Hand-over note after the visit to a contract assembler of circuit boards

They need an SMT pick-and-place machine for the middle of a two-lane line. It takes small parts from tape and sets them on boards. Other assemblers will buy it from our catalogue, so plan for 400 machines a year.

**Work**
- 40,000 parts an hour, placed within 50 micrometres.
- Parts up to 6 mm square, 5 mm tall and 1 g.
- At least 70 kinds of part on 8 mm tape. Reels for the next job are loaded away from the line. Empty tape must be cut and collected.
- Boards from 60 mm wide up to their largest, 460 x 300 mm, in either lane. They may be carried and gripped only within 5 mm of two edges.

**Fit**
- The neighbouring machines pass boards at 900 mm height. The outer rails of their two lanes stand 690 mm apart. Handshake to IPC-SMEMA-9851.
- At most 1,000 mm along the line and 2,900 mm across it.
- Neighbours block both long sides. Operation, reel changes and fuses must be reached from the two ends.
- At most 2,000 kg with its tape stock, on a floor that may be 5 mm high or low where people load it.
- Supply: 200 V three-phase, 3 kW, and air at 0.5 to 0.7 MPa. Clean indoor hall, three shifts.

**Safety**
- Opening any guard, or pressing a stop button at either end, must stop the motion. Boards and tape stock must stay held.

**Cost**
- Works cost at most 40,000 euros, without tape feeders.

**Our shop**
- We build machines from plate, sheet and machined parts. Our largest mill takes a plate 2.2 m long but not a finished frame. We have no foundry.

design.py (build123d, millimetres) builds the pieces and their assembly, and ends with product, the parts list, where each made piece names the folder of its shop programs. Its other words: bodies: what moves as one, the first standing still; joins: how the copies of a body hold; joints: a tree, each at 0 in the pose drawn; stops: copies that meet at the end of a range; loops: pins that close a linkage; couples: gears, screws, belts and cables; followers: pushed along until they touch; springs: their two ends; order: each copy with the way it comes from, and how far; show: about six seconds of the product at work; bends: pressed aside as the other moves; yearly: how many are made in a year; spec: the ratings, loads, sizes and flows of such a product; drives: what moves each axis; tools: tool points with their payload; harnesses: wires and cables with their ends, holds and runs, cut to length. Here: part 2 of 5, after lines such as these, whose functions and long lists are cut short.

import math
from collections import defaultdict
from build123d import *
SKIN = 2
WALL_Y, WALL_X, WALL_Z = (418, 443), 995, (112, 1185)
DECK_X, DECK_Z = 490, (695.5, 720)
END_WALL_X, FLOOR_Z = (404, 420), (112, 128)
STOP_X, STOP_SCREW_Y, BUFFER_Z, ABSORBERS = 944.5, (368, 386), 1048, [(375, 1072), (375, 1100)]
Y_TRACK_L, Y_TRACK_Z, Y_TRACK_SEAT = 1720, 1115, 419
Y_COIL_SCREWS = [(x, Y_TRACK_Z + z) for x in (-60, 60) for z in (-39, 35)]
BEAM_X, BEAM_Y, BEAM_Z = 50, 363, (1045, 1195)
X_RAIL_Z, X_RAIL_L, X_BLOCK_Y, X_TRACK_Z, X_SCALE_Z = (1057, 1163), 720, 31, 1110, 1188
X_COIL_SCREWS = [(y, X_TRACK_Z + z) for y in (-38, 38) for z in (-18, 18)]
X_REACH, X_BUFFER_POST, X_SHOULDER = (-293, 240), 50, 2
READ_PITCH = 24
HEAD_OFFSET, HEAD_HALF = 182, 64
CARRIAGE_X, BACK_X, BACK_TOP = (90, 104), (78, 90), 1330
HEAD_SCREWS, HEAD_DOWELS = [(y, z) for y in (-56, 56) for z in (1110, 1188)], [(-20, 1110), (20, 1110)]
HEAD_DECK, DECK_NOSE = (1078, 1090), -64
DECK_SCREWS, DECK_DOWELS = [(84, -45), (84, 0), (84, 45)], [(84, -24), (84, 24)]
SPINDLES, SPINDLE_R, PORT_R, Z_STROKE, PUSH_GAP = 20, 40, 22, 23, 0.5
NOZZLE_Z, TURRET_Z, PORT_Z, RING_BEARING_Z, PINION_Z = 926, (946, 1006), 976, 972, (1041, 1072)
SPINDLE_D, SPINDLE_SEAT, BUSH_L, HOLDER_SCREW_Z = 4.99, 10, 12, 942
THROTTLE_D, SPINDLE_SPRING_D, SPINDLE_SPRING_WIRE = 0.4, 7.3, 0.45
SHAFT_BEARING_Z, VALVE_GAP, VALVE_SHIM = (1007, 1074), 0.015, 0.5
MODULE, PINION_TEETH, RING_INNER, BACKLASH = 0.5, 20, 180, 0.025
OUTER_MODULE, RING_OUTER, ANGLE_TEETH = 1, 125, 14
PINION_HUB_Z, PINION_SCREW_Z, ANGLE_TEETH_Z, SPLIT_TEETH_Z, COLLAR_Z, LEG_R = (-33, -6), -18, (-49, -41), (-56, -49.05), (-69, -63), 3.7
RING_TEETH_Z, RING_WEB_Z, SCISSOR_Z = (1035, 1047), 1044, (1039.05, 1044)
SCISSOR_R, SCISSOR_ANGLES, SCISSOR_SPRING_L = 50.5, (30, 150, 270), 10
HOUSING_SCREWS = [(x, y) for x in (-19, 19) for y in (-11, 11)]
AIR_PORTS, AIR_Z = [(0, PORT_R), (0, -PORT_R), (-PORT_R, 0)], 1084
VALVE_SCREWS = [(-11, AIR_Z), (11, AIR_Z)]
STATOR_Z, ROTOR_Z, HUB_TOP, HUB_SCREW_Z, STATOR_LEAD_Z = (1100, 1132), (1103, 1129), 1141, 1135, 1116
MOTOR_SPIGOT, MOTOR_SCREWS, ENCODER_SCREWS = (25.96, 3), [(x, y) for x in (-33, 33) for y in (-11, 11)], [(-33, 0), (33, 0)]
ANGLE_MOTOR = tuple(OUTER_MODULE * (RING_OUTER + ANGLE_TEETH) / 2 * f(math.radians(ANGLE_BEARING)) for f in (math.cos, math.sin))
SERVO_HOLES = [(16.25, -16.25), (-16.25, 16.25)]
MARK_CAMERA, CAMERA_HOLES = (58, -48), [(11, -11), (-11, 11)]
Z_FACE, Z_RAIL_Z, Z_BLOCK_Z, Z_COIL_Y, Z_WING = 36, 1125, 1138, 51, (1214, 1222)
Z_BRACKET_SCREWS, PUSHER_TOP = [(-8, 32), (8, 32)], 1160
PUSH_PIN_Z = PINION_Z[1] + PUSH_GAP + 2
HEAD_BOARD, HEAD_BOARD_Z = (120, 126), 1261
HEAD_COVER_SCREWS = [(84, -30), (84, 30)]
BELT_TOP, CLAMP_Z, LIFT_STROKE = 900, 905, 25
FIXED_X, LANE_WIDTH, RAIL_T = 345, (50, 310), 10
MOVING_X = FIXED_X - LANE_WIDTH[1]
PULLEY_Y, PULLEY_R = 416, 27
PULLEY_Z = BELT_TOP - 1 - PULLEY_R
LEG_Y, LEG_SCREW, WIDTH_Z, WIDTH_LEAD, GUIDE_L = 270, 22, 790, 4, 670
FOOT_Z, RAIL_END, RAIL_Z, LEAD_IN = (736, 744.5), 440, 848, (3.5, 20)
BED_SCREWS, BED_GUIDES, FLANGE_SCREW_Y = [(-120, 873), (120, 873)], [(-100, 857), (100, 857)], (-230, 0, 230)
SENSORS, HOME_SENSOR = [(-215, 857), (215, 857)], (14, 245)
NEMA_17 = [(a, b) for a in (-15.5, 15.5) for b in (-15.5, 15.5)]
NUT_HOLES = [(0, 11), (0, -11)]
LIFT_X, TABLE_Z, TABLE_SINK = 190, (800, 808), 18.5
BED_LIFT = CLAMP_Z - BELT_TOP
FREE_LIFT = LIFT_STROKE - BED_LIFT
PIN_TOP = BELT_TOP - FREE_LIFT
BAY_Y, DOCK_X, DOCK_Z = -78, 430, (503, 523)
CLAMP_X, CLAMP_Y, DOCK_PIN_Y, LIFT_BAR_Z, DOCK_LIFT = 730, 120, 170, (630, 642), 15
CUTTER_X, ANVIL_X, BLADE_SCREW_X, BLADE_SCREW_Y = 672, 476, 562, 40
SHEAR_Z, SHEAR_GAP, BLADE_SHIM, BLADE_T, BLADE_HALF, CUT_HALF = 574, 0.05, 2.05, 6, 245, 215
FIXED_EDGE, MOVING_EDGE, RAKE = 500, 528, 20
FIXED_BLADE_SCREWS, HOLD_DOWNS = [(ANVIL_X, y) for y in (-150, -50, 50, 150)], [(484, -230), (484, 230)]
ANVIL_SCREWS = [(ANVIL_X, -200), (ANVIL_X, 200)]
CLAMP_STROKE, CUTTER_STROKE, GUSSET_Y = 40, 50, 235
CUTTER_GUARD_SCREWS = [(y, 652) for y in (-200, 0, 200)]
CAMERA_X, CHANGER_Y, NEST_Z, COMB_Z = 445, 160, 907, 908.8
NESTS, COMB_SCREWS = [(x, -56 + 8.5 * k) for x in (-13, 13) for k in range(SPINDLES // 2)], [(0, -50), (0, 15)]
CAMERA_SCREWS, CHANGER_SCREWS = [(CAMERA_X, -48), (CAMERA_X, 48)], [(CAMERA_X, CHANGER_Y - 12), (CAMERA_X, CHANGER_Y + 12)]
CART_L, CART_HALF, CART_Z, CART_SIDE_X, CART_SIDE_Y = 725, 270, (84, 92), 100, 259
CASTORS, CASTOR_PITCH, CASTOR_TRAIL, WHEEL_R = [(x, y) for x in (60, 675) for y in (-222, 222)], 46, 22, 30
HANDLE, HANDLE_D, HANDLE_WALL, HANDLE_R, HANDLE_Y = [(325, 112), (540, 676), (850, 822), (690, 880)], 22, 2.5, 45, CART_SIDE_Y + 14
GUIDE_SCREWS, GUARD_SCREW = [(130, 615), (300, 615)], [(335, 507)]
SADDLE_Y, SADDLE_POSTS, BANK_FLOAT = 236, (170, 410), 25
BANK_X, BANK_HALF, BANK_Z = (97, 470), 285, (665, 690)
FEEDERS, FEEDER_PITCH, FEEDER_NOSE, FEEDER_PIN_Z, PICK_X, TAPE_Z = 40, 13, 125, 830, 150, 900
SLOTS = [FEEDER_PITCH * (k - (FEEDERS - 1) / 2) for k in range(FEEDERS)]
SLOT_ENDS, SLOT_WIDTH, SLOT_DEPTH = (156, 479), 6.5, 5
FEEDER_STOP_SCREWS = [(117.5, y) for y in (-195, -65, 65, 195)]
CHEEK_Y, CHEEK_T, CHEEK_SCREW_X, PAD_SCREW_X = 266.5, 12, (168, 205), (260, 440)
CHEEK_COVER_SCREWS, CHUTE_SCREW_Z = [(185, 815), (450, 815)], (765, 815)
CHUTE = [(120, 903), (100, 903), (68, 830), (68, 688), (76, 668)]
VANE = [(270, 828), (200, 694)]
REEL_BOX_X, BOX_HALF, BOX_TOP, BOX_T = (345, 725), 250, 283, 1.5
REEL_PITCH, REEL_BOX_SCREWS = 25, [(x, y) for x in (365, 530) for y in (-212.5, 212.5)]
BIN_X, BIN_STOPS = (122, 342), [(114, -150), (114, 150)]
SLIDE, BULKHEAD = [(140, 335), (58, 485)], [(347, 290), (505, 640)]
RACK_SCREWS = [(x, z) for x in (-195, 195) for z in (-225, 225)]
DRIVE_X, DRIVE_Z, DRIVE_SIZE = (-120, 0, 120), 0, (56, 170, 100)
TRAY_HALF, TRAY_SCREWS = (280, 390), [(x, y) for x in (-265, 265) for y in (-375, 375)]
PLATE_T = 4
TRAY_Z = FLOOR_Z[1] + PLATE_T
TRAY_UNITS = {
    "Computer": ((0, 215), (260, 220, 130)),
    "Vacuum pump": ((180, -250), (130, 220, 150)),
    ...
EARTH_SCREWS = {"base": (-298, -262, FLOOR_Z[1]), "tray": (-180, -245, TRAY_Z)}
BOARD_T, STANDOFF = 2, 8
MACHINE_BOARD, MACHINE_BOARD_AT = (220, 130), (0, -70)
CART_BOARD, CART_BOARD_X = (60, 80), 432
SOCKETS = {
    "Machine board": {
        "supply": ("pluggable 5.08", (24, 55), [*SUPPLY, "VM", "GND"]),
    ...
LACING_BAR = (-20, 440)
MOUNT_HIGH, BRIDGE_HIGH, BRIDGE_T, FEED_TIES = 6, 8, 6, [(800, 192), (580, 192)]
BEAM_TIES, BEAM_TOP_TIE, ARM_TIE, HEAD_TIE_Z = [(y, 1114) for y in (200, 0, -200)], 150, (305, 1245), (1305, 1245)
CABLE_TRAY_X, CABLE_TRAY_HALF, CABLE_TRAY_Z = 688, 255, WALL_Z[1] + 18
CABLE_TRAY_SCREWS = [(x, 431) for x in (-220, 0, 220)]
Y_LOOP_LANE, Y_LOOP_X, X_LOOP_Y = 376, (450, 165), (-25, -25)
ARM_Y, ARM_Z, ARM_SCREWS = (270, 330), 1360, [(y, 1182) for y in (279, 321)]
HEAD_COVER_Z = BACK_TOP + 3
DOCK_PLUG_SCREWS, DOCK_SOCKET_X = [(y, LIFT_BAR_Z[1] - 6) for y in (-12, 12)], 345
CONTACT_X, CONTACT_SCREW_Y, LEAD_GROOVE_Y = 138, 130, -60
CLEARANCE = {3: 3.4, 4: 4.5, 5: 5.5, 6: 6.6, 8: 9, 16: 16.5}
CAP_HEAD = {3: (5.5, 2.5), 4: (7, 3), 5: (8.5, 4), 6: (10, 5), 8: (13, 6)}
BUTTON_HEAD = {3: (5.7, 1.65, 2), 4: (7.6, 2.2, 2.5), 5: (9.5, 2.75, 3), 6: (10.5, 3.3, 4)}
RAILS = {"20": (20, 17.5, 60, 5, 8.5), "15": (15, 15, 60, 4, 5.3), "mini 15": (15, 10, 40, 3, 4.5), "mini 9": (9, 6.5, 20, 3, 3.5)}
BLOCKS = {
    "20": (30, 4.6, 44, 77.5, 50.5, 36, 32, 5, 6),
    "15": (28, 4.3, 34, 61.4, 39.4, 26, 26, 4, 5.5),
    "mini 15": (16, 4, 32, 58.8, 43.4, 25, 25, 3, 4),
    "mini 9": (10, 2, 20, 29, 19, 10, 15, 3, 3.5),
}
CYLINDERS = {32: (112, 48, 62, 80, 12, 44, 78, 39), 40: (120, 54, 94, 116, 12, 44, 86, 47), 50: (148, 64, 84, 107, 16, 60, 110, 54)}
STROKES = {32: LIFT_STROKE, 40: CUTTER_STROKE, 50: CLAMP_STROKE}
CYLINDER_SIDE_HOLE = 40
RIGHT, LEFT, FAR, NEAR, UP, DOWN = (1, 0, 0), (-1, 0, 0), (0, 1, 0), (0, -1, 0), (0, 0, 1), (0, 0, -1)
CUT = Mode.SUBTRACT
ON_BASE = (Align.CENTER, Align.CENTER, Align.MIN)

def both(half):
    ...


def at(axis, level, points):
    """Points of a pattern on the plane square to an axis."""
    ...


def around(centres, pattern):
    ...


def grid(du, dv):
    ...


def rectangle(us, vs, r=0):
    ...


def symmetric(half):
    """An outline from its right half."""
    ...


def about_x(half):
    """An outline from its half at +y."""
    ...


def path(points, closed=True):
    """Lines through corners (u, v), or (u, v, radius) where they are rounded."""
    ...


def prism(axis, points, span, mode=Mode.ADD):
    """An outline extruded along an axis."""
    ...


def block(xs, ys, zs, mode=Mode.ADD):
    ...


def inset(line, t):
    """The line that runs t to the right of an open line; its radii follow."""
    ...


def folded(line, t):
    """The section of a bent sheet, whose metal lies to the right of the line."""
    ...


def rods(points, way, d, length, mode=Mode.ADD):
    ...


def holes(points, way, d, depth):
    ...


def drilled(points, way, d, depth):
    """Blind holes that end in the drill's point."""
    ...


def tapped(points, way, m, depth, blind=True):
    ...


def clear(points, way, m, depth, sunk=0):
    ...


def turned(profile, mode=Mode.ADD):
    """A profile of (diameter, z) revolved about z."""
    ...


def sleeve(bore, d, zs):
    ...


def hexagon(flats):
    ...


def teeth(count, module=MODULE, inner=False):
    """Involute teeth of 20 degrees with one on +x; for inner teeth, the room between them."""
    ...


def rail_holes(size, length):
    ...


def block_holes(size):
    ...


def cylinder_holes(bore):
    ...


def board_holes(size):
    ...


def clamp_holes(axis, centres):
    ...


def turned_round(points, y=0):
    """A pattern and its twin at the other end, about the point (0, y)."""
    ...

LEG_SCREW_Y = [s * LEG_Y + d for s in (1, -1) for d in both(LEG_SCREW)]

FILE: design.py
def make_carriage():
    front, back = CARRIAGE_X
    with BuildPart() as part:
        prism("x", rectangle(both(HEAD_HALF), (1036, 1198), 3), CARRIAGE_X)
        blocks = [(y, z) for y in both(X_BLOCK_Y) for z in X_RAIL_Z]
        clear(at("x", front, around(blocks, block_holes("15")) + X_COIL_SCREWS), RIGHT, 4, 14, sunk=6.5)
        tapped(at("x", front, HEAD_SCREWS), RIGHT, 6, 14, blind=False)
        holes(at("x", front, HEAD_DOWELS), RIGHT, 4.98, 14)
        tapped([(back, y, X_SCALE_Z) for y in both(READ_PITCH / 2)], LEFT, 3, 8)
        tapped([(front + 7, HEAD_HALF, BUFFER_Z)], NEAR, 4, 8)
        tapped([(front + 7, -HEAD_HALF, BUFFER_Z)], FAR, 4, 8)
    return part.part


# ---- Rotary head


def make_head_back():
    front = BACK_X[0]
    with BuildPart() as part:
        block(BACK_X, both(HEAD_HALF), (HEAD_DECK[1], BACK_TOP))
        prism("x", rectangle(both(42), (1130, 1205), 10), BACK_X, CUT)
        prism("x", rectangle(both(42), (1220, 1312), 10), BACK_X, CUT)
        clear(at("x", front, HEAD_SCREWS), RIGHT, 6, 12, sunk=6.5)
        holes(at("x", front, HEAD_DOWELS), RIGHT, 5.02, 12)
        tapped(at("x", front, around([(0, HEAD_BOARD_Z)], board_holes(HEAD_BOARD))), RIGHT, 3, 12, blind=False)
        tapped(at("z", HEAD_DECK[1], DECK_SCREWS), UP, 5, 10)
        drilled(at("z", HEAD_DECK[1], DECK_DOWELS), UP, 4.98, 13)
        tapped(at("z", BACK_TOP, HEAD_COVER_SCREWS), DOWN, 4, 10)
        for s in (1, -1):
            tapped([(sum(BACK_X) / 2, s * HEAD_HALF, z) for z in HEAD_TIE_Z], (0, -s, 0), 4, 10)
    return part.part


def make_head_deck():
    low, top = HEAD_DECK
    with BuildPart() as part:
        ear = [(DECK_NOSE, 36, 4.5), (-74, 36, 3), (-74, HEAD_HALF, 3)]
        side = [(-13, HEAD_HALF), (-13, 41, 4.5), (13, 41, 4.5), (13, HEAD_HALF), (BACK_X[1], HEAD_HALF)]
        prism("z", [*ear, *about_x(side), (-40, -HEAD_HALF, 8), (DECK_NOSE, -42)], HEAD_DECK)
        holes([(0, 0, low)], UP, 26, 12)
        holes([(0, 0, low)], UP, 34, 3.2)
        holes(at("z", low, [ANGLE_MOTOR]), UP, 30, 12)
        holes(at("z", low, turned_round([MARK_CAMERA])), UP, 21, 12)
        holes(at("z", low, DECK_DOWELS), UP, 5.02, 12)
        clear(at("z", top, HOUSING_SCREWS), DOWN, 3, 12, sunk=3.5)
        clear(at("z", low, around(turned_round([MARK_CAMERA]), CAMERA_HOLES)), UP, 3, 12)
        clear(at("z", low, MOTOR_SCREWS + turned_round(Z_BRACKET_SCREWS)), UP, 4, 12)
        clear(at("z", low, DECK_SCREWS), UP, 5, 12)
        tapped(at("z", low, around([ANGLE_MOTOR], SERVO_HOLES)), UP, 4, 12, blind=False)
        tapped(at("x", DECK_NOSE, VALVE_SCREWS), RIGHT, 3, 9)
        for x, y in AIR_PORTS:
            drilled([(DECK_NOSE, y, AIR_Z)], RIGHT, 5.5, x - DECK_NOSE + 2)
        holes(at("z", low, AIR_PORTS), UP, 3.2, AIR_Z - low)
    return part.part


def make_valve_housing():
    """Carries the turret's bearings. Its lower face is the rotary vacuum valve, with a land that shields the bearings."""
    face, top, seat = TURRET_Z[1] + VALVE_GAP, HEAD_DECK[0], 27.98
    lower, upper = SHAFT_BEARING_Z[0] + 7, SHAFT_BEARING_Z[1]
    with BuildPart() as part:
        outside = [(56, face), (56, top), (33.98, top), (33.98, top + 2.5), (33, top + 3)]
        turned([(seat, face), *outside, (28.6, top + 3), (seat, top + 2.7), (seat, upper), (25, upper), (25, lower), (seat, lower)])
        lobe = [(4.5, 18.8, 0), (4.5, 25.5, 1.6), (17, 19.5, 12), (25, 7, 12), (25, -7, 12), (17, -19.5, 12), (4.5, -25.5, 1.6), (4.5, -18.8, 0)]
        prism("z", symmetric(lobe), (face, face + 0.9), CUT)
        sleeve(seat, 31, (face, face + 0.9))
        holes(at("z", top, AIR_PORTS), DOWN, 3.2, top - face)
        tapped(at("z", top, HOUSING_SCREWS), DOWN, 3, 9)
    return part.part


def spindle_ways():
    return [Vector(0, 1).rotate(Axis.Z, k * 360 / SPINDLES) for k in range(SPINDLES)]


def make_turret():
    """The room between a spindle's two bushes is its vacuum chamber; the bonded ring bearing seals the cross drillings."""
    low, top = TURRET_Z
    with BuildPart() as part:
        seat = [(104, RING_BEARING_Z), (99.95, RING_BEARING_Z), (99.95, 980.5), (99, 981), (92, 981)]
        turned([(17, low + 0.5), (18, low), (102, low), (104, low + 1), *seat, (92, top - 0.5), (91, top), (17, top)])
        holes([(w.X * SPINDLE_R, w.Y * SPINDLE_R, top) for w in spindle_ways()], DOWN, 7.98, top - low)
        drilled([(w.X * PORT_R, w.Y * PORT_R, top) for w in spindle_ways()], DOWN, 2.8, top - PORT_Z + 2)
        with Locations(*[Plane((w.X * 51, w.Y * 51, PORT_Z), z_dir=-w).location for w in spindle_ways()]):
            Cylinder(1.25, 51 - PORT_R, align=ON_BASE, mode=CUT)
    return part.part


def make_turret_shaft():
    low, seat, top = TURRET_Z[0], SHAFT_BEARING_Z[0] - VALVE_SHIM, HUB_TOP - 0.5
    with BuildPart() as part:
        turned([(0, low - 3), (22, low - 3), (22, low), (17.04, low), (17.04, seat - 0.3), (16.44, seat), (14.99, seat), (14.99, top - 0.6), (13.8, top), (0, top)])
        tapped([(0, 0, top)], DOWN, 6, 13)
    return part.part


def make_bearing_spacer():
    """The shaft's end screw clamps hub, inner rings, spacer and shim as one solid stack."""
    with BuildPart() as part:
        sleeve(16, 19, (SHAFT_BEARING_Z[0] + 7, SHAFT_BEARING_Z[1]))
    return part.part


def make_rotor_hub():
    """The torque motor and its encoder sit straight on the turret's shaft, with no gear between."""
    low, collar, disc = SHAFT_BEARING_Z[1] + 7, ROTOR_Z[0] - 2, HUB_TOP - 3
    with BuildPart() as part:
        seats = [(21.96, ROTOR_Z[0]), (21.96, disc - 0.3), (21.36, disc), (19.96, disc), (19.96, HUB_TOP - 0.3), (19.36, HUB_TOP)]
        turned([(15.02, low), (19, low), (19, collar), (26, collar), (26, ROTOR_Z[0]), *seats, (15.02, HUB_TOP)])
        tapped([(11, 0, HUB_SCREW_Z)], LEFT, 3, 5, blind=False)
    return part.part


def make_motor_housing():
    low, (floor, top) = HEAD_DECK[1], STATOR_Z
    with BuildPart() as part:
        prism("z", symmetric([(20, -27.5), (39, -16), (39, 16), (20, 27.5)]), (low, top))
        rods([(0, 0, low)], DOWN, *MOTOR_SPIGOT)
        holes([(0, 0, top)], DOWN, 50.04, top - floor)
        holes([(0, 0, floor)], DOWN, 21, floor - low + MOTOR_SPIGOT[1])
        holes([(39, 0, STATOR_LEAD_Z)], LEFT, 9, 16)
        tapped(at("z", low, MOTOR_SCREWS), UP, 4, 10)
        tapped(at("z", top, ENCODER_SCREWS), DOWN, 3, 7)
    return part.part


def scissor_seats():
    """The places of the screws that carry the scissor ring, with x along its turn."""
    return [Rot(0, 0, angle) * Pos(SCISSOR_R, 0, RING_WEB_Z) * Rot(0, 0, 90) for angle in SCISSOR_ANGLES]


def make_ring_gear():
    low, (rim, top) = RING_BEARING_Z, RING_TEETH_Z
    with BuildPart() as part:
        turned([(116.05, low + 0.5), (117, low), (120, low), (120, rim), (114, rim), (114, low + 8), (116.05, low + 8)])
        extrude(Plane.XY.offset(rim) * Face(path(teeth(RING_OUTER, OUTER_MODULE)), [path(teeth(RING_INNER, inner=True))]), top - rim, dir=UP)
        holes([(0, 0, rim)], UP, 114, RING_WEB_Z - rim)
        tapped([seat.position for seat in scissor_seats()], UP, 3, top - RING_WEB_Z, blind=False)
    return part.part


def make_scissor_ring():
    """Three springs turn it against the ring gear with 0.5 N m, so that the two hold both flanks of every spindle's pinion."""
    low, top = SCISSOR_Z
    with BuildPart() as part:
        rods([(0, 0, low)], UP, 113.94, top - low)
        prism("z", teeth(RING_INNER, inner=True), SCISSOR_Z, CUT)
        for seat in scissor_seats():
            extrude(seat * Face(path(rectangle((0, SCISSOR_SPRING_L + 2.5), both(2.1), 1.6))), 3.6, dir=DOWN, mode=CUT)
            holes([seat.position], DOWN, 4.8, top - low)
    return part.part


def make_scissor_spring():
    with BuildPart() as part:
        sleeve(2.7, 3.5, (0, SCISSOR_SPRING_L))
    return part.part


def make_angle_pinion():
    (low, top), (face, neck), tip = PINION_HUB_Z, ANGLE_TEETH_Z, COLLAR_Z[0] - 1
    with BuildPart() as part:
        prism("z", teeth(ANGLE_TEETH, OUTER_MODULE), ANGLE_TEETH_Z)
        turned([(0, tip), (4.2, tip), (4.98, tip + 0.4), (4.98, face), (8.5, neck), (8.5, low), (14, low), (14, top), (0, top)])
        holes([(0, 0, top)], DOWN, 8.02, 20)
        tapped([(7, 0, PINION_SCREW_Z)], LEFT, 3, 5, blind=False)
    return part.part


def make_scissor_pinion():
    """The angle pinion's loose half, which a torsion spring holds against the ring gear's other flank."""
    with BuildPart() as part:
        prism("z", teeth(ANGLE_TEETH, OUTER_MODULE), SPLIT_TEETH_Z)
        holes([(0, 0, SPLIT_TEETH_Z[0])], UP, 5.02, 7)
        drilled([(LEG_R, 0, SPLIT_TEETH_Z[0])], UP, 1, 3.5)
    return part.part


def make_pinion_collar():
    """Turned to wind the torsion spring up, then locked by its set screw."""
    with BuildPart() as part:
        sleeve(5.02, 12, COLLAR_Z)
        drilled([(LEG_R, 0, COLLAR_Z[1])], DOWN, 1, 3.5)
        tapped([(-6, 0, sum(COLLAR_Z) / 2)], RIGHT, 3, 5, blind=False)
    return part.part


def make_spindle():
    """Its cross hole stays between the bushes over the whole stroke."""
    with BuildPart() as part:
        sleeve(3.2, SPINDLE_D, (TURRET_Z[0] - 8, PINION_Z[0] + SPINDLE_SEAT))
        holes([(-3, 0, PORT_Z + 11)], RIGHT, 1.5, 6)
    return part.part


def make_spindle_pinion():
    with BuildPart() as part:
        prism("z", teeth(PINION_TEETH), PINION_Z)
        holes([(0, 0, PINION_Z[0])], UP, SPINDLE_D - 0.02, SPINDLE_SEAT)
    return part.part


def make_nozzle_holder():
    """Its throttle keeps an empty nozzle from venting the others. With its set screw undone, the spindle draws out upward."""
    top = TURRET_Z[0]
    tip, floor = top - 14, top - 8.6
    with BuildPart() as part:
        turned([(0, tip), (2.4, tip), (3, top - 13.7), (3, top - 11), (9, top - 11), (9, top), (5.01, top), (5.01, top - 8), (4.8, top - 8), (4.8, floor), (0, floor)])
        drilled([(0, 0, tip)], UP, 1.5, 3)
        holes([(0, 0, floor)], DOWN, THROTTLE_D, floor - tip)
        tapped([(4.5, 0, HOLDER_SCREW_Z)], LEFT, 2, 3, blind=False)
    return part.part


def make_spindle_spring():
    with BuildPart() as part:
        sleeve(SPINDLE_SPRING_D - 2 * SPINDLE_SPRING_WIRE, SPINDLE_SPRING_D, (0, PINION_Z[0] - TURRET_Z[1]))
    return part.part


def make_z_bracket():
    with BuildPart() as part:
        block(both(14), (Z_FACE - 8, HEAD_HALF), (HEAD_DECK[1], Z_WING[1]))
        block(both(14), (Z_FACE, HEAD_HALF), (HEAD_DECK[1], Z_WING[0]), CUT)
        tapped([(0, Z_FACE, Z_RAIL_Z + z) for z in rail_holes("mini 9", 60)], NEAR, 3, 8, blind=False)
        tapped(at("z", HEAD_DECK[1], Z_BRACKET_SCREWS), UP, 4, 10)
        clear([(x, Z_COIL_Y, Z_WING[1]) for x in both(7)], DOWN, 3, 8)
    return part.part


def make_pusher():
    back, front = Z_FACE + 10, Z_FACE + 20
    with BuildPart() as part:
        prism("y", symmetric([(5, PUSH_PIN_Z - 3.5), (12, Z_BLOCK_Z - 14), (12, PUSHER_TOP)]), (back, front))
        clear([(x, front, Z_BLOCK_Z + z) for z, x in block_holes("mini 9")], NEAR, 3, 10, sunk=4.8)
        holes([(0, front, PUSH_PIN_Z)], NEAR, 3.98, 10)
        tapped([(0, Z_COIL_Y, PUSHER_TOP)], DOWN, 4, 8)
    return part.part


def make_head_cover():
    top, tip = HEAD_COVER_Z, HEAD_OFFSET + 31
    with BuildPart() as part:
        prism("y", folded([(-50, 1262), (-50, top, 6), (tip, top)], 3), both(HEAD_HALF))
        for s in (1, -1):
            prism("z", [(95, s * HEAD_HALF), (150, s * 40, 20), (tip, s * 40), (tip, s * HEAD_HALF)], (BACK_TOP, top), CUT)
        for y in range(-48, 49, 12):
            prism("x", rectangle((y - 2.5, y + 2.5), (1272, 1314), 2.5), (-50, -47), CUT)
        clear(at("z", top, HEAD_COVER_SCREWS), DOWN, 4, 3)
        tapped(at("z", top, clamp_holes("X", [(HEAD_OFFSET, y) for y in both(X_LOOP_Y[1])])), DOWN, 3, 3, blind=False)
    return part.part


# ---- Conveyor


def conveyor_rail(face, way, foot):
    """A side frame on two legs; way leads from its face at the board's edge into the metal."""
    middle = face + way[0] * RAIL_T / 2
    leg = [(LEG_Y - 30, RAIL_Z, 12), (LEG_Y - 30, foot), (LEG_Y + 30, foot), (LEG_Y + 30, RAIL_Z, 12)]
    prism("x", symmetric([*leg, (RAIL_END, RAIL_Z), (RAIL_END, CLAMP_Z)]), (middle - RAIL_T / 2, middle + RAIL_T / 2))
    for s in (1, -1):  # IPC-SMEMA-9851 lead-in
        flare = [(face, s * (RAIL_END - LEAD_IN[1])), (face, s * RAIL_END), (face + way[0] * LEAD_IN[0], s * RAIL_END)]
        prism("z", flare, (BELT_TOP - 2, CLAMP_Z), CUT)
    tapped([(face, -PULLEY_Y, PULLEY_Z)], way, 6, RAIL_T, blind=False)
    tapped(at("x", face, BED_GUIDES), way, 5, RAIL_T, blind=False)
    tapped([(middle, y, CLAMP_Z) for y in FLANGE_SCREW_Y], DOWN, 3, 8)
    tapped([(middle, y, foot) for y in LEG_SCREW_Y], UP, 5, 12)


def make_fixed_rail():
    motors = [(PULLEY_Y, PULLEY_Z), (LEG_Y, WIDTH_Z)]
    with BuildPart() as part:
        conveyor_rail(FIXED_X, RIGHT, DECK_Z[1])
        holes(at("x", FIXED_X, motors), RIGHT, 22.1, RAIL_T)  # NEMA 17
        clear(at("x", FIXED_X, around(motors, NEMA_17)), RIGHT, 3, RAIL_T, sunk=4)
        tapped(at("x", FIXED_X, SENSORS), RIGHT, 3, RAIL_T, blind=False)
    return part.part


def make_moving_rail():
    with BuildPart() as part:
        conveyor_rail(MOVING_X, LEFT, FOOT_Z[1])
        holes([(MOVING_X, PULLEY_Y, PULLEY_Z)], LEFT, 22, RAIL_T)
        holes([(MOVING_X, PULLEY_Y, PULLEY_Z)], LEFT, 23.99, 5)
        holes([(MOVING_X, LEG_Y, WIDTH_Z)], LEFT, 15.2, RAIL_T)
        tapped(at("x", MOVING_X, around([(LEG_Y, WIDTH_Z)], NUT_HOLES)), LEFT, 3, RAIL_T, blind=False)
    return part.part


def make_rail_foot():
    with BuildPart() as part:
        prism("z", rectangle(both(18), both(30), 3), FOOT_Z)
        clear(at("z", FOOT_Z[0], block_holes("mini 15")), UP, 3, 9)
        clear([(0, y, FOOT_Z[0]) for y in both(LEG_SCREW)], UP, 5, 9, sunk=5)
    return part.part


def make_belt_bed():
    with BuildPart() as part:
        block(both(2.5), both(PULLEY_Y - PULLEY_R - 4), (BELT_TOP - 33, BELT_TOP - 1))
        tapped(at("x", -2.5, BED_SCREWS), RIGHT, 4, 5, blind=False)
    return part.part


def make_bed_lifter():
    """The lift table raises it with bed and belt, and stalls as the board's edge meets the clamp flange."""
    with BuildPart() as part:
        prism("x", rectangle(both(130), (TABLE_Z[1] + FREE_LIFT, PIN_TOP - 1), 2), both(1.5))
        for y, z in BED_GUIDES:
            prism("x", rectangle((y - 3.2, y + 3.2), (z - BED_LIFT - 3.2, z + 3), 3.2), both(1.5), CUT)
        clear(at("x", -1.5, BED_SCREWS), RIGHT, 4, 3)
    return part.part


def make_clamp_flange():
    with BuildPart() as part:
        prism("z", rectangle((-9, 5), both(258), 2), (CLAMP_Z, CLAMP_Z + SKIN))
        clear([(0, y, CLAMP_Z) for y in FLANGE_SCREW_Y], UP, 3, SKIN)
    return part.part


def make_drive_pulley():
    d = 2 * PULLEY_R
    with BuildPart() as part:
        turned([(0, -7), (14.4, -7), (15.01, -6.7), (15.01, 0), (17, 0), (17, 0.5), (d, 0.5), (d, 4), (d + 1, 4), (d + 1, 5), (16, 5), (16, 14), (0, 14)])
        prism("z", hexagon(10.1), (-7, 14), CUT)
        tapped([(0, 9, 10)], NEAR, 3, 5, blind=False)
    return part.part


def make_drive_shaft():
    with BuildPart() as part:
        prism("z", hexagon(10), (-7, LANE_WIDTH[1] + 15))
        drilled([(0, 0, -7)], UP, 5.02, 22)
        clear([(0, 5, 10)], NEAR, 3, 5)
    return part.part


def make_lift_table():
    with BuildPart() as part:
        prism("z", rectangle(both(132), both(228), 8), TABLE_Z)
        prism("z", rectangle(both(152), both(135), 8), TABLE_Z)
        with Locations(*at("z", TABLE_Z[1], cylinder_holes(32))):  # ISO 10642 heads lie under the face that the bed lifters cross
            CounterSinkHole(CLEARANCE[8] / 2, TABLE_SINK / 2, counter_sink_angle=90)
    return part.part


# ---- Dock


def make_lift_bar():
    with BuildPart() as part:
        block(both(30), both(200), LIFT_BAR_Z)
        clear(at("z", LIFT_BAR_Z[1], around([(0, y) for y in both(CLAMP_Y)], cylinder_holes(50))), DOWN, 8, 12, sunk=8.5)
        holes([(0, y, LIFT_BAR_Z[1]) for y in both(DOCK_PIN_Y)], DOWN, 9.98, 12)
        tapped(at("x", 30, DOCK_PLUG_SCREWS), LEFT, 4, 9)
    return part.part


def make_anvil():
    with BuildPart() as part:
        block(both(12.5), both(CUT_HALF), (DOCK_Z[1], SHEAR_Z - BLADE_T))
        tapped([(0, y, DOCK_Z[1]) for _, y in ANVIL_SCREWS], UP, 8, 14)
        tapped([(0, y, SHEAR_Z - BLADE_T) for _, y in FIXED_BLADE_SCREWS], DOWN, 6, 13)
    return part.part


def make_fixed_blade():
    """The shear face lies on z = 0, the bevel below it."""
    back = ANVIL_X - 12.5
    with BuildPart() as part:
        prism("y", [(back, 0), (back, -BLADE_T), (FIXED_EDGE - BLADE_T, -BLADE_T), (FIXED_EDGE, 0)], both(BLADE_HALF))
        clear(at("z", 0, FIXED_BLADE_SCREWS + HOLD_DOWNS), DOWN, 6, BLADE_T)
    return part.part


def make_moving_blade():
    """The raked edge cuts two tapes at a time, with about 250 N; the slotted horns never leave the fixed blade."""
    tip, back, notch, end = HOLD_DOWNS[0][0] - 10, BLADE_SCREW_X + 13, MOVING_EDGE + 12, CUT_HALF - 10
    horn = [(tip, CUT_HALF, 3), (tip, BLADE_HALF, 3), (back, BLADE_HALF, 10)]
    half = [(MOVING_EDGE, end), (notch, end, 4), (notch, CUT_HALF, 4), *horn]
    bevel = Plane.XZ * Face(path([(-2, -1), (-1, -1), (BLADE_T + 1, BLADE_T + 1), (-2, BLADE_T + 1)]))
    with BuildPart() as part:
        prism("z", [(MOVING_EDGE + RAKE, 0), *about_x(half)], (0, BLADE_T))
        for s, (x, y) in zip((-1, 1), HOLD_DOWNS):
            extrude(Pos(MOVING_EDGE + RAKE, 0) * bevel, end + 5, dir=Vector(-RAKE, s * end).normalized(), mode=CUT)
            prism("z", rectangle((x - 5, x + CUTTER_STROKE + 5), (y - 4.4, y + 4.4), 4.4), (0, BLADE_T), CUT)
        clear([(BLADE_SCREW_X, y, 0) for y in both(BLADE_SCREW_Y)], UP, 6, BLADE_T)
    return part.part


def make_cutter_guard():
    """Covers both blades, but for the slot under the cart's chute."""
    root, top, back = END_WALL_X[1] + SKIN, SHEAR_Z + 60, BLADE_SCREW_X + 22
    with BuildPart() as part:
        prism("y", folded([(root, top + 31), (root, top, 2), (back, top, 4), (back, SHEAR_Z + 8)], SKIN), both(BLADE_HALF + 5))
        prism("z", rectangle((FIXED_EDGE + 1, MOVING_EDGE + 1), both(CUT_HALF - 10), 5), (top - SKIN, top), CUT)
        clear(at("x", root, CUTTER_GUARD_SCREWS), LEFT, 5, SKIN)
    return part.part


def nest_slots(width, zs):
    for x, y in NESTS:
        ends = sorted((x - math.copysign(width / 2, x), 2 * x))
        prism("z", rectangle(ends, (y - width / 2, y + width / 2), width / 2), zs, CUT)


def make_nozzle_changer():
    """Nests that a nozzle's collar enters from the side, and a well for rejected parts."""
    with BuildPart() as part:
        prism("x", symmetric([(22, DECK_Z[1]), (22, 878, 12), (62, 878), (62, COMB_Z)]), both(17.5))
        for xs in ((-17.5, -8.5), (8.5, 17.5)):
            block(xs, both(62), (NEST_Z + 0.3, COMB_Z), CUT)
        holes(at("z", NEST_Z, NESTS), UP, 7.2, 1)
        nest_slots(3.4, (NEST_Z - 4, COMB_Z))
        prism("z", rectangle(both(6.5), (29, 59), 6), (COMB_Z - 20, COMB_Z), CUT)
        tapped(at("z", COMB_Z, COMB_SCREWS), DOWN, 3, 7)
        tapped([(0, y - CHANGER_Y, DECK_Z[1]) for _, y in CHANGER_SCREWS], UP, 6, 13)
    return part.part


def make_stripper_comb():
    """Keeps a nozzle's collar down as the spindle rises out of it."""
    with BuildPart() as part:
        block(both(17.5), (-62, 27.5), (COMB_Z, COMB_Z + 1))
        nest_slots(5.6, (COMB_Z, COMB_Z + 1))
        clear(at("z", COMB_Z, COMB_SCREWS), UP, 3, 1)
    return part.part


# ---- Feeder cart


def make_cart_base():
    with BuildPart() as part:
        prism("z", rectangle((0, CART_L), both(CART_HALF), 15), CART_Z)
        tapped(at("z", CART_Z[0], around(CASTORS, grid(CASTOR_PITCH, CASTOR_PITCH)) + REEL_BOX_SCREWS + BIN_STOPS), UP, 6, 8, blind=False)
    return part.part


def make_nose_bar():
    """The dock's magnets hold the cart home by it until the pins have risen."""
    low = CART_Z[1]
    with BuildPart() as part:
        prism("y", rectangle((0, 20), (low, low + 40), 6), both(CART_HALF - 15))
        prism("y", rectangle((3, 17), (low + 3, low + 37), 3), both(CART_HALF - 15), CUT)
    return part.part


def make_cart_lug():
    """Faces the cart switch, which sees it over the last 2 mm of the way home."""
    with BuildPart() as part:
        block((CART_SIDE_X, CART_SIDE_X + 6), (3 - CART_SIDE_Y, 31 - CART_SIDE_Y), (DOCK_Z[1] + 8, DOCK_Z[1] + 33))
    return part.part


def make_cart_side():
    with BuildPart() as part:
        prism("y", [(CART_SIDE_X, CART_Z[1]), (330, CART_Z[1]), (512, 570, 30), (512, 660, 10), (CART_SIDE_X, 660)], both(3))
        tapped(at("y", -3, GUIDE_SCREWS + GUARD_SCREW), FAR, 5, 6, blind=False)
    return part.part


def make_saddle():
    with BuildPart() as part:
        block((140, 440), both(20), (BANK_Z[0] - 20, BANK_Z[0]))
        holes([(x, 0, BANK_Z[0]) for x in SADDLE_POSTS], DOWN, 10.2, 20)
    return part.part


def make_waste_slide():
    """Its tongue goes in between the dock's gussets."""
    with BuildPart() as part:
        prism("z", about_x([(0, CART_SIDE_Y - 3), (45, CART_SIDE_Y - 3), (45, 222, 5), (round(math.dist(*SLIDE)), 222, 5)]), both(SKIN / 2))
    return part.part


def make_cart_bulkhead():
    """Keeps hands from the cutter and the clamp while the cart is docked."""
    with BuildPart() as part:
        block((0, round(math.dist(*BULKHEAD))), both(CART_SIDE_Y - 3), both(SKIN / 2))
    return part.part


def make_cart_guard():
    with BuildPart() as part:
        prism("y", [(110, 655), (110, 514, 10), (191, 355, 8), (371, 409, 20), (471, 580, 20), (471, 655)], both(1.5))
        clear(at("y", -1.5, GUIDE_SCREWS + GUARD_SCREW), FAR, 5, 3)
    return part.part


def make_cart_guide():
    with BuildPart() as part:
        prism("y", [(85, 640, 10), (85, 535, 10), (338, 535, 90), (338, 640, 5)], both(4))
        clear(at("y", -4, GUIDE_SCREWS), FAR, 5, 8)
    return part.part

def make_cart_handle():
    line = Plane.XZ * path([HANDLE[0], *[(*p, HANDLE_R) for p in HANDLE[1:-1]], HANDLE[-1]], closed=False)
    with BuildPart() as part:
        with BuildSketch(Plane(line @ 0, z_dir=line % 0)):
            Circle(HANDLE_D / 2)
            Circle(HANDLE_D / 2 - HANDLE_WALL, mode=CUT)
        sweep(path=line)
    return part.part


def make_feeder_base():
    low, top = BANK_Z
    with BuildPart() as part:
        prism("z", about_x([(BANK_X[0], BANK_HALF - 13, 6), (BANK_X[0] + 65, BANK_HALF, 30), (BANK_X[1], BANK_HALF, 6)]), BANK_Z)
        with BuildSketch(Plane.XY.offset(top)):
            with Locations(*[(sum(SLOT_ENDS) / 2, y) for y in SLOTS]):
                SlotCenterToCenter(SLOT_ENDS[1] - SLOT_ENDS[0], SLOT_WIDTH)
        extrude(amount=-SLOT_DEPTH, mode=CUT)
        cheeks = [(x, y) for x in CHEEK_SCREW_X + PAD_SCREW_X for y in both(CHEEK_Y)]
        clear(at("z", low, FEEDER_STOP_SCREWS + cheeks), UP, 6, 25, sunk=7)
        tapped([(x, y, low) for x in SADDLE_POSTS for y in both(SADDLE_Y)], UP, 8, 14)
        holes([(CLAMP_X - DOCK_X, y, low) for y in both(DOCK_PIN_Y)], UP, 22, 17)
        tapped(at("z", low, around([(CART_BOARD_X, 0)], board_holes(CART_BOARD))), UP, 3, 8)
        prism("z", rectangle((CONTACT_X - 8, CONTACT_X + 8), both(262), 5.5), (top - 10, top), CUT)
        prism("z", rectangle((CONTACT_X - 8, 370), (LEAD_GROOVE_Y - 7, LEAD_GROOVE_Y + 7), 5.5), (low, low + 12), CUT)
        holes([(CONTACT_X, LEAD_GROOVE_Y, low)], UP, 12, 25)
        clear([(CONTACT_X, y, low) for y in both(CONTACT_SCREW_Y)], UP, 3, 25)
        tapped([(DOCK_SOCKET_X, y, low) for y in both(15)], UP, 3, 8)
    return part.part


def make_dock_bush():
    with BuildPart() as part:
        turned([(16.1, 0), (22.04, 0), (22.04, 16.5), (21, 17), (12.1, 17), (12.1, 3.5)])
    return part.part


def make_feeder_stop():
    half, middle = CHEEK_Y + CHEEK_T / 2, FEEDER_NOSE - 7.5
    with BuildPart() as part:
        block((FEEDER_NOSE - 15, FEEDER_NOSE), both(half), (BANK_Z[1], 840))
        holes([(FEEDER_NOSE, y, FEEDER_PIN_Z) for y in SLOTS], LEFT, 4.1, 15)
        tapped(at("z", BANK_Z[1], FEEDER_STOP_SCREWS), UP, 6, 14)
        tapped([(middle, half, z) for z in CHUTE_SCREW_Z], NEAR, 4, 10)
        tapped([(middle, -half, z) for z in CHUTE_SCREW_Z], FAR, 4, 10)
    return part.part


def make_cart_cheek():
    with BuildPart() as part:
        top = [(470, 845, 8), (525, 850), (525, 868), (280, 868, 8), (270, 888, 8), (150, 888, 14)]
        prism("y", [(150, BANK_Z[1]), (222, BANK_Z[1]), (222, 785, 8), (470, 785), *top], both(CHEEK_T / 2))
        tapped([(x, 0, BANK_Z[1]) for x in CHEEK_SCREW_X], UP, 6, 14)
        tapped(at("y", -CHEEK_T / 2, CHEEK_COVER_SCREWS), FAR, 4, CHEEK_T, blind=False)
    return part.part


def make_cheek_pad():
    with BuildPart() as part:
        prism("y", [(223, BANK_Z[1]), (468, BANK_Z[1]), (468, 784), (223, 784, 9)], both(6))
        tapped([(x, 0, BANK_Z[1]) for x in PAD_SCREW_X], UP, 6, 14)
    return part.part


def make_cheek_cover():
    with BuildPart() as part:
        prism("y", [(150, BANK_Z[1] + 1), (470, BANK_Z[1] + 1), (470, 868), (280, 868, 8), (270, 888, 8), (150, 888, 14)], both(SKIN / 2))
        clear(at("y", -SKIN / 2, CHEEK_COVER_SCREWS), FAR, 4, SKIN)
    return part.part


def make_tape_chute():
    with BuildPart() as part:
        prism("y", folded([CHUTE[0], *[(*p, 2) for p in CHUTE[1:-1]], CHUTE[-1]], SKIN), both(CHEEK_Y + CHEEK_T / 2 + SKIN))
    return part.part


def make_chute_vane():
    """Leads the outer tapes in between the cutter's horns"""
    with BuildPart() as part:
        block((0, 40), (0, round(math.dist(*VANE))), both(SKIN / 2))
    return part.part


def make_chute_side():
    with BuildPart() as part:
        prism("y", [CHUTE[0], (*CHUTE[1], 2), (*CHUTE[2], 2), (CHUTE[2][0], BANK_Z[1] + 1), (149, BANK_Z[1] + 1), (149, 880)], both(SKIN / 2))
        clear([(FEEDER_NOSE - 7.5, -SKIN / 2, z) for z in CHUTE_SCREW_Z], FAR, 4, SKIN)
    return part.part


REEL_LINE = [(REEL_BOX_X[1], BOX_TOP), (REEL_BOX_X[1] - 10, CART_Z[1], 3), (REEL_BOX_X[0], CART_Z[1], 3), (REEL_BOX_X[0], BOX_TOP)]
BIN_LINE = symmetric([(BOX_HALF, BOX_TOP - 10), (BOX_HALF, CART_Z[1], 3)])


def make_reel_box():
    """Each of its twenty bays holds two EIA-481 reels of 178, one behind the other."""
    with BuildPart() as part:
        prism("y", folded([(REEL_BOX_X[1] + 20, BOX_TOP), (*REEL_LINE[0], BOX_T), *REEL_LINE[1:]], BOX_T), both(BOX_HALF))
        clear(at("z", CART_Z[1], REEL_BOX_SCREWS), UP, 6, BOX_T)
    return part.part


def make_reel_box_end():
    with BuildPart() as part:
        prism("y", REEL_LINE, both(BOX_T / 2))
    return part.part


def make_reel_divider():
    """Its dip lets a finger reach the reels' rims"""
    with BuildPart() as part:
        prism("y", [*inset(REEL_LINE, BOX_T), (REEL_BOX_X[0] + 60, BOX_TOP - 45, 40), (REEL_BOX_X[1] - 60, BOX_TOP - 45, 40)], both(0.5))
    return part.part


def make_bin_trough():
    with BuildPart() as part:
        prism("x", folded(BIN_LINE, BOX_T), BIN_X)
    return part.part


def make_bin_end():
    with BuildPart() as part:
        prism("x", BIN_LINE, both(BOX_T / 2))
    return part.part


# ---- Racks


def unit_ears(size):
    return [(0, y) for y in both(size[1] / 2 + 8)]


def make_drive_rack():
    with BuildPart() as part:
        prism("z", rectangle(both(210), both(240), 6), (0, PLATE_T))
        clear(at("z", 0, RACK_SCREWS), UP, 5, PLATE_T)
        tapped(at("z", 0, around([(x, DRIVE_Z) for x in DRIVE_X], unit_ears(DRIVE_SIZE))), UP, 4, PLATE_T, blind=False)
    return part.part


def make_control_tray():
    with BuildPart() as part:
        prism("z", rectangle(both(TRAY_HALF[0]), both(TRAY_HALF[1]), 6), (FLOOR_Z[1], TRAY_Z))
        clear(at("z", TRAY_Z, TRAY_SCREWS), DOWN, 5, PLATE_T)
        tapped(at("z", TRAY_Z, [p for place, size in TRAY_UNITS.values() for p in around([place], unit_ears(size))]), DOWN, 4, PLATE_T, blind=False)
        tapped(at("z", TRAY_Z, around([MACHINE_BOARD_AT], board_holes(MACHINE_BOARD))), DOWN, 3, PLATE_T, blind=False)
        tapped([EARTH_SCREWS["tray"]], DOWN, 4, PLATE_T, blind=False)
    return part.part


def bare_board(size):
    prism("z", rectangle(both(size[0] / 2), both(size[1] / 2), 2), (0, BOARD_T))
    holes(at("z", 0, board_holes(size)), UP, 3.2, BOARD_T)


def make_machine_board():
    with BuildPart() as part:
        bare_board(MACHINE_BOARD)
    return part.part


def make_head_board():
    with BuildPart() as part:
        bare_board(HEAD_BOARD)
        holes(at("z", 0, around([SOCKETS["Head board"]["power"][1]], [(x, -3.18) for x in both(6.17)])), UP, 3, BOARD_T)  # the Mega-Fit header's pegs
    return part.part


def make_cart_board():
    with BuildPart() as part:
        bare_board(CART_BOARD)
    return part.part


# ---- Cable ways


def make_lacing_bar():
    with BuildPart() as part:
        rods([(-END_WALL_X[0], *LACING_BAR)], RIGHT, 16, 2 * END_WALL_X[0])
    return part.part


def make_tie_bridge():
    """Welded on where a heavy bundle hangs; a cable tie goes through it."""
    with BuildPart() as part:
        prism("y", symmetric([(3, 4, 1), (3, 0), (12, 0), (12, BRIDGE_HIGH, 3)]), both(BRIDGE_T / 2))
    return part.part


def make_tray_riser():
    with BuildPart() as part:
        block(both(CABLE_TRAY_HALF), WALL_Y, (WALL_Z[1], CABLE_TRAY_Z - 3))
        clear(at("z", WALL_Z[1], CABLE_TRAY_SCREWS), UP, 5, 15)
    return part.part


def make_cable_tray():
    clamps = [(x, Y_LOOP_LANE) for x in both(CABLE_TRAY_X - Y_LOOP_X[0])]
    with BuildPart() as part:
        prism("z", rectangle(both(CABLE_TRAY_HALF), (ARM_Y[1] + 6, WALL_Y[1]), 6), (CABLE_TRAY_Z - 3, CABLE_TRAY_Z))
        clear(at("z", CABLE_TRAY_Z, CABLE_TRAY_SCREWS), DOWN, 5, 3)
        tapped(at("z", CABLE_TRAY_Z, clamp_holes("Y", clamps)), DOWN, 3, 3, blind=False)
    return part.part


def cable_arm(s):
    """Stands on the beam's back and holds the band's moving end over the tray."""
    top, tip, edge = ARM_Z + 3, Y_LOOP_X[1] + 15, Y_LOOP_LANE + 40
    prism("y", [(s * p[0], *p[1:]) for p in folded([(BEAM_X, 1150), (BEAM_X, top, 6), (tip, top)], 3)], ARM_Y)
    prism("z", [(s * tip, ARM_Y[1]), (s * (BEAM_X + 20), ARM_Y[1]), (s * (tip - 35), edge, 4), (s * tip, edge, 4)], (ARM_Z, top))
    clear(at("x", s * BEAM_X, ARM_SCREWS), (s, 0, 0), 5, 3)
    tapped(at("x", s * BEAM_X, [ARM_TIE]), (s, 0, 0), 4, 3, blind=False)
    tapped(at("z", top, clamp_holes("Y", [(s * Y_LOOP_X[1], Y_LOOP_LANE)])), DOWN, 3, 3, blind=False)


def make_right_cable_arm():
    with BuildPart() as part:
        cable_arm(1)
    return part.part


def make_left_cable_arm():
    with BuildPart() as part:
        cable_arm(-1)
    return part.part


# ---- Standard parts


def cap_screw(m, length):
    head, key = CAP_HEAD[m]
    with BuildPart() as part:
        turned([(0, -length), (m, -length), (m, 0), (head, 0), (head, m), (0, m)])
        prism("z", hexagon(key), (0.45 * m, m), CUT)
    return part.part


def button_screw(m, length):
    head, high, key = BUTTON_HEAD[m]
    with BuildPart() as part:
        turned([(0, -length), (m, -length), (m, 0), (head, 0), (0.9 * head, 0.4 * high), (0.45 * head, high), (0, high)])
        prism("z", hexagon(key), (0.4 * high, high), CUT)
    return part.part


def countersunk_screw(m, length):
    with BuildPart() as part:
        turned([(0, -length), (m, -length), (m, -0.62 * m), (2.24 * m, 0), (0, 0)])
        prism("z", hexagon(0.625 * m), (-0.4 * m, 0), CUT)
    return part.part


def set_screw(m, length):
    with BuildPart() as part:
        rods([(0, 0, 0)], DOWN, m, length)
        prism("z", hexagon(m / 2), (-1.2, 0), CUT)
    return part.part


def shoulder_screw(d, length, m, thread):
    """The shoulder seats on z = 0."""
    top = length + 0.7 * d
    with BuildPart() as part:
        turned([(0, -thread), (m, -thread), (m, 0), (d, 0), (d, length), (1.6 * d, length), (1.6 * d, top), (0, top)])
        prism("z", hexagon(d / 2), (top - 0.4 * d, top), CUT)
    return part.part


def nut(m, flats, high, collar=0):
    with BuildPart() as part:
        prism("z", hexagon(flats), (0, high))
        rods([(0, 0, 0)], UP, 0.9 * flats, high + collar)
        holes([(0, 0, 0)], UP, m, high + collar)
    return part.part


def ring(bore, d, high):
    with BuildPart() as part:
        sleeve(bore, d, (0, high))
    return part.part


def strip(length, width, t):
    with BuildPart() as part:
        block(both(length / 2), both(width / 2), (0, t))
    return part.part


def bearing_ring(bore, d, width, outer):
    race, ball = bore + 0.36 * (d - bore) + 0.1 * outer, 0.25 * (d - bore)
    side = d if outer else bore
    with BuildPart() as part:
        turned([(side, 0), (race, 0), (race, 0.3 * width), (race + ball, 0.5 * width), (race, 0.7 * width), (race, width), (side, width)])
    return part.part


def make_standoff():
    with BuildPart() as part:
        prism("z", hexagon(5.5), (0, STANDOFF))
        rods([(0, 0, 0)], DOWN, 3, 6)
        holes([(0, 0, STANDOFF)], DOWN, 3, 6)
    return part.part


def make_hollow_screw():
    with BuildPart() as part:
        prism("z", hexagon(24), (0, 6))
        rods([(0, 0, 0)], DOWN, 16, 25)
        holes([(0, 0, 6)], DOWN, 11, 31)
    return part.part


def make_levelling_foot():
    with BuildPart() as part:
        turned([(0, 0), (115, 0), (115, 16, 8), (50, 28), (34, 28), (34, 40), (20, 40), (20, 165), (0, 165)])
        prism("z", hexagon(30), (40, 54))
    return part.part


def rail_section(size, play=0.0):
    width, high = RAILS[size][:2]
    w, waist = width / 2 + play, 0.365 * width + play
    return symmetric([(w, -play), (w, 0.45 * high), (waist, 0.63 * high), (w, 0.8 * high), (w, high + play)])


def profile_rail(size, length):
    _, high, _, m, sunk = RAILS[size]
    with BuildPart() as part:
        prism("x", rail_section(size), both(length / 2))
        clear([(x, 0, high) for x in rail_holes(size, length)], DOWN, m, high, sunk)
    return part.part


def rail_block(size):
    high, gap, width, length, steel, _, _, m, deep = BLOCKS[size]
    with BuildPart() as part:
        block(both(steel / 2), both(width / 2), (gap, high))
        block(both(length / 2), both(width / 2 - 0.5), (gap, high - 0.6))
        prism("x", rail_section(size, 0.05), both(length / 2), CUT)
        holes(at("z", high, block_holes(size)), DOWN, m, deep)
    return part.part


def magnet_track(length, width, high, screws, m):
    with BuildPart() as part:
        block(both(length / 2), both(width / 2), (0, high - m - 0.5))
        with GridLocations(32, 1, int(length // 32), 1):
            Box(28, width - 22, high, align=ON_BASE)
        clear(at("z", 0, screws), UP, m, high)
    return part.part


def make_y_coil():
    with BuildPart() as part:
        prism("y", rectangle(both(70), (Y_TRACK_Z - 50, Y_TRACK_Z + 50), 4), (BEAM_Y + 20, Y_TRACK_SEAT - 10.8))
        holes(at("y", BEAM_Y + 20, Y_COIL_SCREWS), FAR, 5, 12)
    return part.part


def make_x_coil():
    back = CARRIAGE_X[1]
    with BuildPart() as part:
        prism("x", rectangle(both(60), (X_TRACK_Z - 32, X_TRACK_Z + 32), 4), (back, back + 19.2))
        holes(at("x", back, X_COIL_SCREWS), RIGHT, 4, 7)
    return part.part


def make_read_head():
    with BuildPart() as part:
        prism("z", rectangle(both(18), both(6.5), 2), (0, 27))
        clear([(x, 0, 27) for x in both(READ_PITCH / 2)], DOWN, 3, 27, sunk=8)
    return part.part


def buffer(d, high, m):
    with BuildPart() as part:
        turned([(0, -1.5 * m), (m, -1.5 * m), (m, 0), (d, 0), (0.85 * d, high), (0, high)])
    return part.part


def shock_absorber(m, flats, inside, outside, stroke):
    """Its lock nut seats on z = 0."""
    top = outside + stroke
    with BuildPart() as part:
        turned([(0, -inside), (m, -inside), (m, outside), (0.3 * m, outside), (0.3 * m, top), (0.75 * m, top), (0.75 * m, top + 5), (0, top + 5)])
        prism("z", hexagon(flats), (0, 6))
    return part.part


def make_buffer_post():
    with BuildPart() as part:
        prism("z", hexagon(12), (0, X_BUFFER_POST))
        rods([(0, 0, 0)], DOWN, 4, 6)
        holes([(0, 0, X_BUFFER_POST)], DOWN, 4, 8)
    return part.part


def make_turret_encoder():
    with BuildPart() as part:
        prism("z", rectangle(both(38), both(6), 3), (0, 3))
        rods([(0, 0, 0)], UP, 54, 22)
        holes([(0, 0, 0)], UP, 44, 10)
        holes([(0, 0, 0)], UP, 20, 20)
        clear(at("z", 0, ENCODER_SCREWS), UP, 3, 3)
    return part.part


def make_torsion_spring():
    low, top = COLLAR_Z[1], SPLIT_TEETH_Z[0]
    with BuildPart() as part:
        sleeve(2 * LEG_R - 1, 2 * LEG_R + 1, (low, top))
        rods([(LEG_R, 0, low - 3)], UP, 0.95, top - low + 6)
    return part.part


def make_blade_spring():
    with BuildPart() as part:
        prism("y", folded([(-8, 0.46), (0, 1.3, 30), (8, 0.46)], 0.5), both(8))
        turned(rectangle((8.4, 15), (-1, 2)), Mode.INTERSECT)
    return part.part


def make_dock_pin():
    with BuildPart() as part:
        turned([(0, -12), (9, -12), (10, -11), (10, 0), (12, 0), (12, 10), (6, 16), (0, 16)])
    return part.part


def make_pot_magnet():
    with BuildPart() as part:
        turned([(0, -10), (6, -10), (6, 0), (20, 0), (20, 9.8), (0, 9.8)])
    return part.part


def make_servo():
    with BuildPart() as part:
        prism("z", rectangle(both(20), both(20), 2), (-5, 0))
        prism("z", symmetric([(7, -20), (20, -7), (20, 7), (7, 20)]), (-72, -5))
        rods([(0, 0, 0)], UP, 29.98, 2.5)
        turned([(0, -55.05), (20.1, -55.05), (20.1, -9.95), (8.1, -9.95), (8.1, 2.5), (0, 2.5)], CUT)
        clear(at("z", 0, SERVO_HOLES), DOWN, 4, 5)
    return part.part


def rotor(d, length, core):
    with BuildPart() as part:
        turned([(0, -core), (20, -core), (20, -10), (d, -10), (d, length - 0.4), (d - 0.8, length), (0, length)])
    return part.part


def make_stepper():
    with BuildPart() as part:
        prism("z", symmetric([(17, -21), (21, -17), (21, 17), (17, 21)]), (-40, 0))
        rods([(0, 0, 0)], UP, 22, 2)
        turned([(0, -32.05), (20.1, -32.05), (20.1, -9.95), (8.1, -9.95), (8.1, 2), (0, 2)], CUT)
        holes(at("z", 0, NEMA_17), DOWN, 3, 5)
    return part.part


def make_ball_nut():
    with BuildPart() as part:
        turned([(8.05, -18), (15, -18), (15, 0), (29, 0), (29, 4), (8.05, 4)])
        clear(at("z", 4, NUT_HOLES), DOWN, 3, 4)
    return part.part


def make_voice_coil_magnet():
    with BuildPart() as part:
        turned([(18.2, -48), (25, -48), (25, 0), (0, 0), (0, -7.5), (18.2, -7.5)])
        holes([(x, 0, 0) for x in both(7)], DOWN, 3, 5.5)
    return part.part


def make_voice_coil():
    with BuildPart() as part:
        turned([(0, -6), (4, -6), (4, 0), (14, 0), (14, 20), (18, 20), (18, 46), (0, 46)])
    return part.part


def make_mark_camera():
    with BuildPart() as part:
        prism("z", rectangle(both(14.5), both(14.5), 2), (0, 42))
        turned([(0, 0), (20, 0), (20, -110), (16, -110), (16, -106), (0, -106)])
        holes(at("z", 0, CAMERA_HOLES), UP, 3, 6)
    return part.part


def make_part_camera():
    with BuildPart() as part:
        prism("z", rectangle(both(35), both(58), 5), (0, 8))
        prism("z", rectangle(both(32), both(32), 5), (8, 135))
        turned([(0, 135), (60, 135), (80, 160), (80, 175), (72, 175), (36, 145), (0, 145)])
        clear([(0, y, 0) for _, y in CAMERA_SCREWS], UP, 6, 8)
    return part.part


def make_head_valve():
    with BuildPart() as part:
        block((DECK_NOSE - 18, DECK_NOSE), both(30), (AIR_Z - 6, AIR_Z + 12))
        with Locations(*at("z", AIR_Z + 12, around([(DECK_NOSE - 9, 0)], grid(9, 48)))):
            Box(8, 11, 33, align=ON_BASE)
        clear(at("x", DECK_NOSE - 18, VALVE_SCREWS), RIGHT, 3, 18, sunk=4)
        holes([(DECK_NOSE, y, AIR_Z) for _, y in AIR_PORTS], LEFT, 4, 10)
    return part.part


def cylinder_body(bore):
    width, depth, length, *_, pitch, _ = CYLINDERS[bore]
    with BuildPart() as part:
        prism("z", rectangle(both(depth / 2), both(width / 2), 3), (0, length))
        holes([(0, y, length) for y in (0, *both(pitch / 2))], DOWN, 16.1, length - 4)
        holes([(0, 0, 4)], UP, 26.1, STROKES[bore] + 6)
        holes(at("z", 0, cylinder_holes(bore)), UP, 8, 16)
        clear([(depth / 2, y, CYLINDER_SIDE_HOLE) for _, y in cylinder_holes(bore)], LEFT, 6, depth, sunk=8)
    return part.part


def cylinder_slide(bore):
    width, _, _, top, plate, depth, pitch, _ = CYLINDERS[bore]
    with BuildPart() as part:
        prism("z", rectangle(both(depth / 2), both(width / 2 - 1), 3), (top - plate, top))
        rods([(0, y, 4) for y in (0, *both(pitch / 2))], UP, 16, top - plate - 4)
        rods([(0, 0, 4)], UP, 26, 6)
        holes(at("z", top, cylinder_holes(bore)), DOWN, 8, plate)
        holes([(depth / 2, y, top - 6) for y in both(BLADE_SCREW_Y)], LEFT, 6, 13)
    return part.part


def make_idler_stud():
    with BuildPart() as part:
        turned([(0, -9), (6, -9), (6, 0), (14, 0), (14, 0.45), (10, 0.45), (10, 5.05), (14, 5.05), (14, 8), (0, 8)])
        prism("z", hexagon(4), (5, 8), CUT)
    return part.part


def make_idler_wheel():
    d = 2 * PULLEY_R
    with BuildPart() as part:
        turned([(10.06, 0.5), (d, 0.5), (d, 4), (d + 1, 4), (d + 1, 5), (10.06, 5)])
    return part.part


def make_belt():
    with BuildPart() as part:
        with BuildSketch(Plane.YZ):
            SlotCenterToCenter(2 * PULLEY_Y, 2 * PULLEY_R + 2)
            SlotCenterToCenter(2 * PULLEY_Y, 2 * PULLEY_R, mode=CUT)
        extrude(amount=1.5, both=True)
    return part.part


def small_sensor():
    with BuildPart() as part:
        prism("z", rectangle(both(10), both(7), 1.5), (0, 14))
        clear([(0, 0, 14)], DOWN, 3, 14, sunk=4)
    return part.part


def make_support_pin():
    high = PIN_TOP - TABLE_Z[1]
    with BuildPart() as part:
        turned([(0, 0), (22, 0), (22, 12), (8, 16), (8, high - 10), (3, high), (0, high)])
    return part.part


def make_tape_feeder():
    low, top = BANK_Z[1], TAPE_Z + 3
    with BuildPart() as part:
        grip = [(490, 905), (500, 948, 6), (530, 948, 6), (545, 925), (600, 925, 20), (640, 890, 10), (632, 750, 8), (590, 775), (490, 775)]
        prism("y", [(FEEDER_NOSE, low), (FEEDER_NOSE, top, 10), (290, top), (300, 893), (325, 893), (330, 905), *grip, (470, low)], both(6))
        block((160, 465), both(3.2), (low - 4.5, low))
        rods([(FEEDER_NOSE, 0, FEEDER_PIN_Z)], LEFT, 4, 10)
        block((PICK_X - 5, PICK_X + 5), both(4), (TAPE_Z, top), CUT)  # pickup window over EIA-481 tape, 8 mm
    return part.part


def nozzle(bore, tip):
    with BuildPart() as part:
        turned([(bore, 0), (tip, 0), (max(tip, 2.4), 3), (7, 3), (7, 4), (5, 4), (5, 9), (3, 9), (3, 5.8), (max(bore, 1.2), 5.8)])
    return part.part
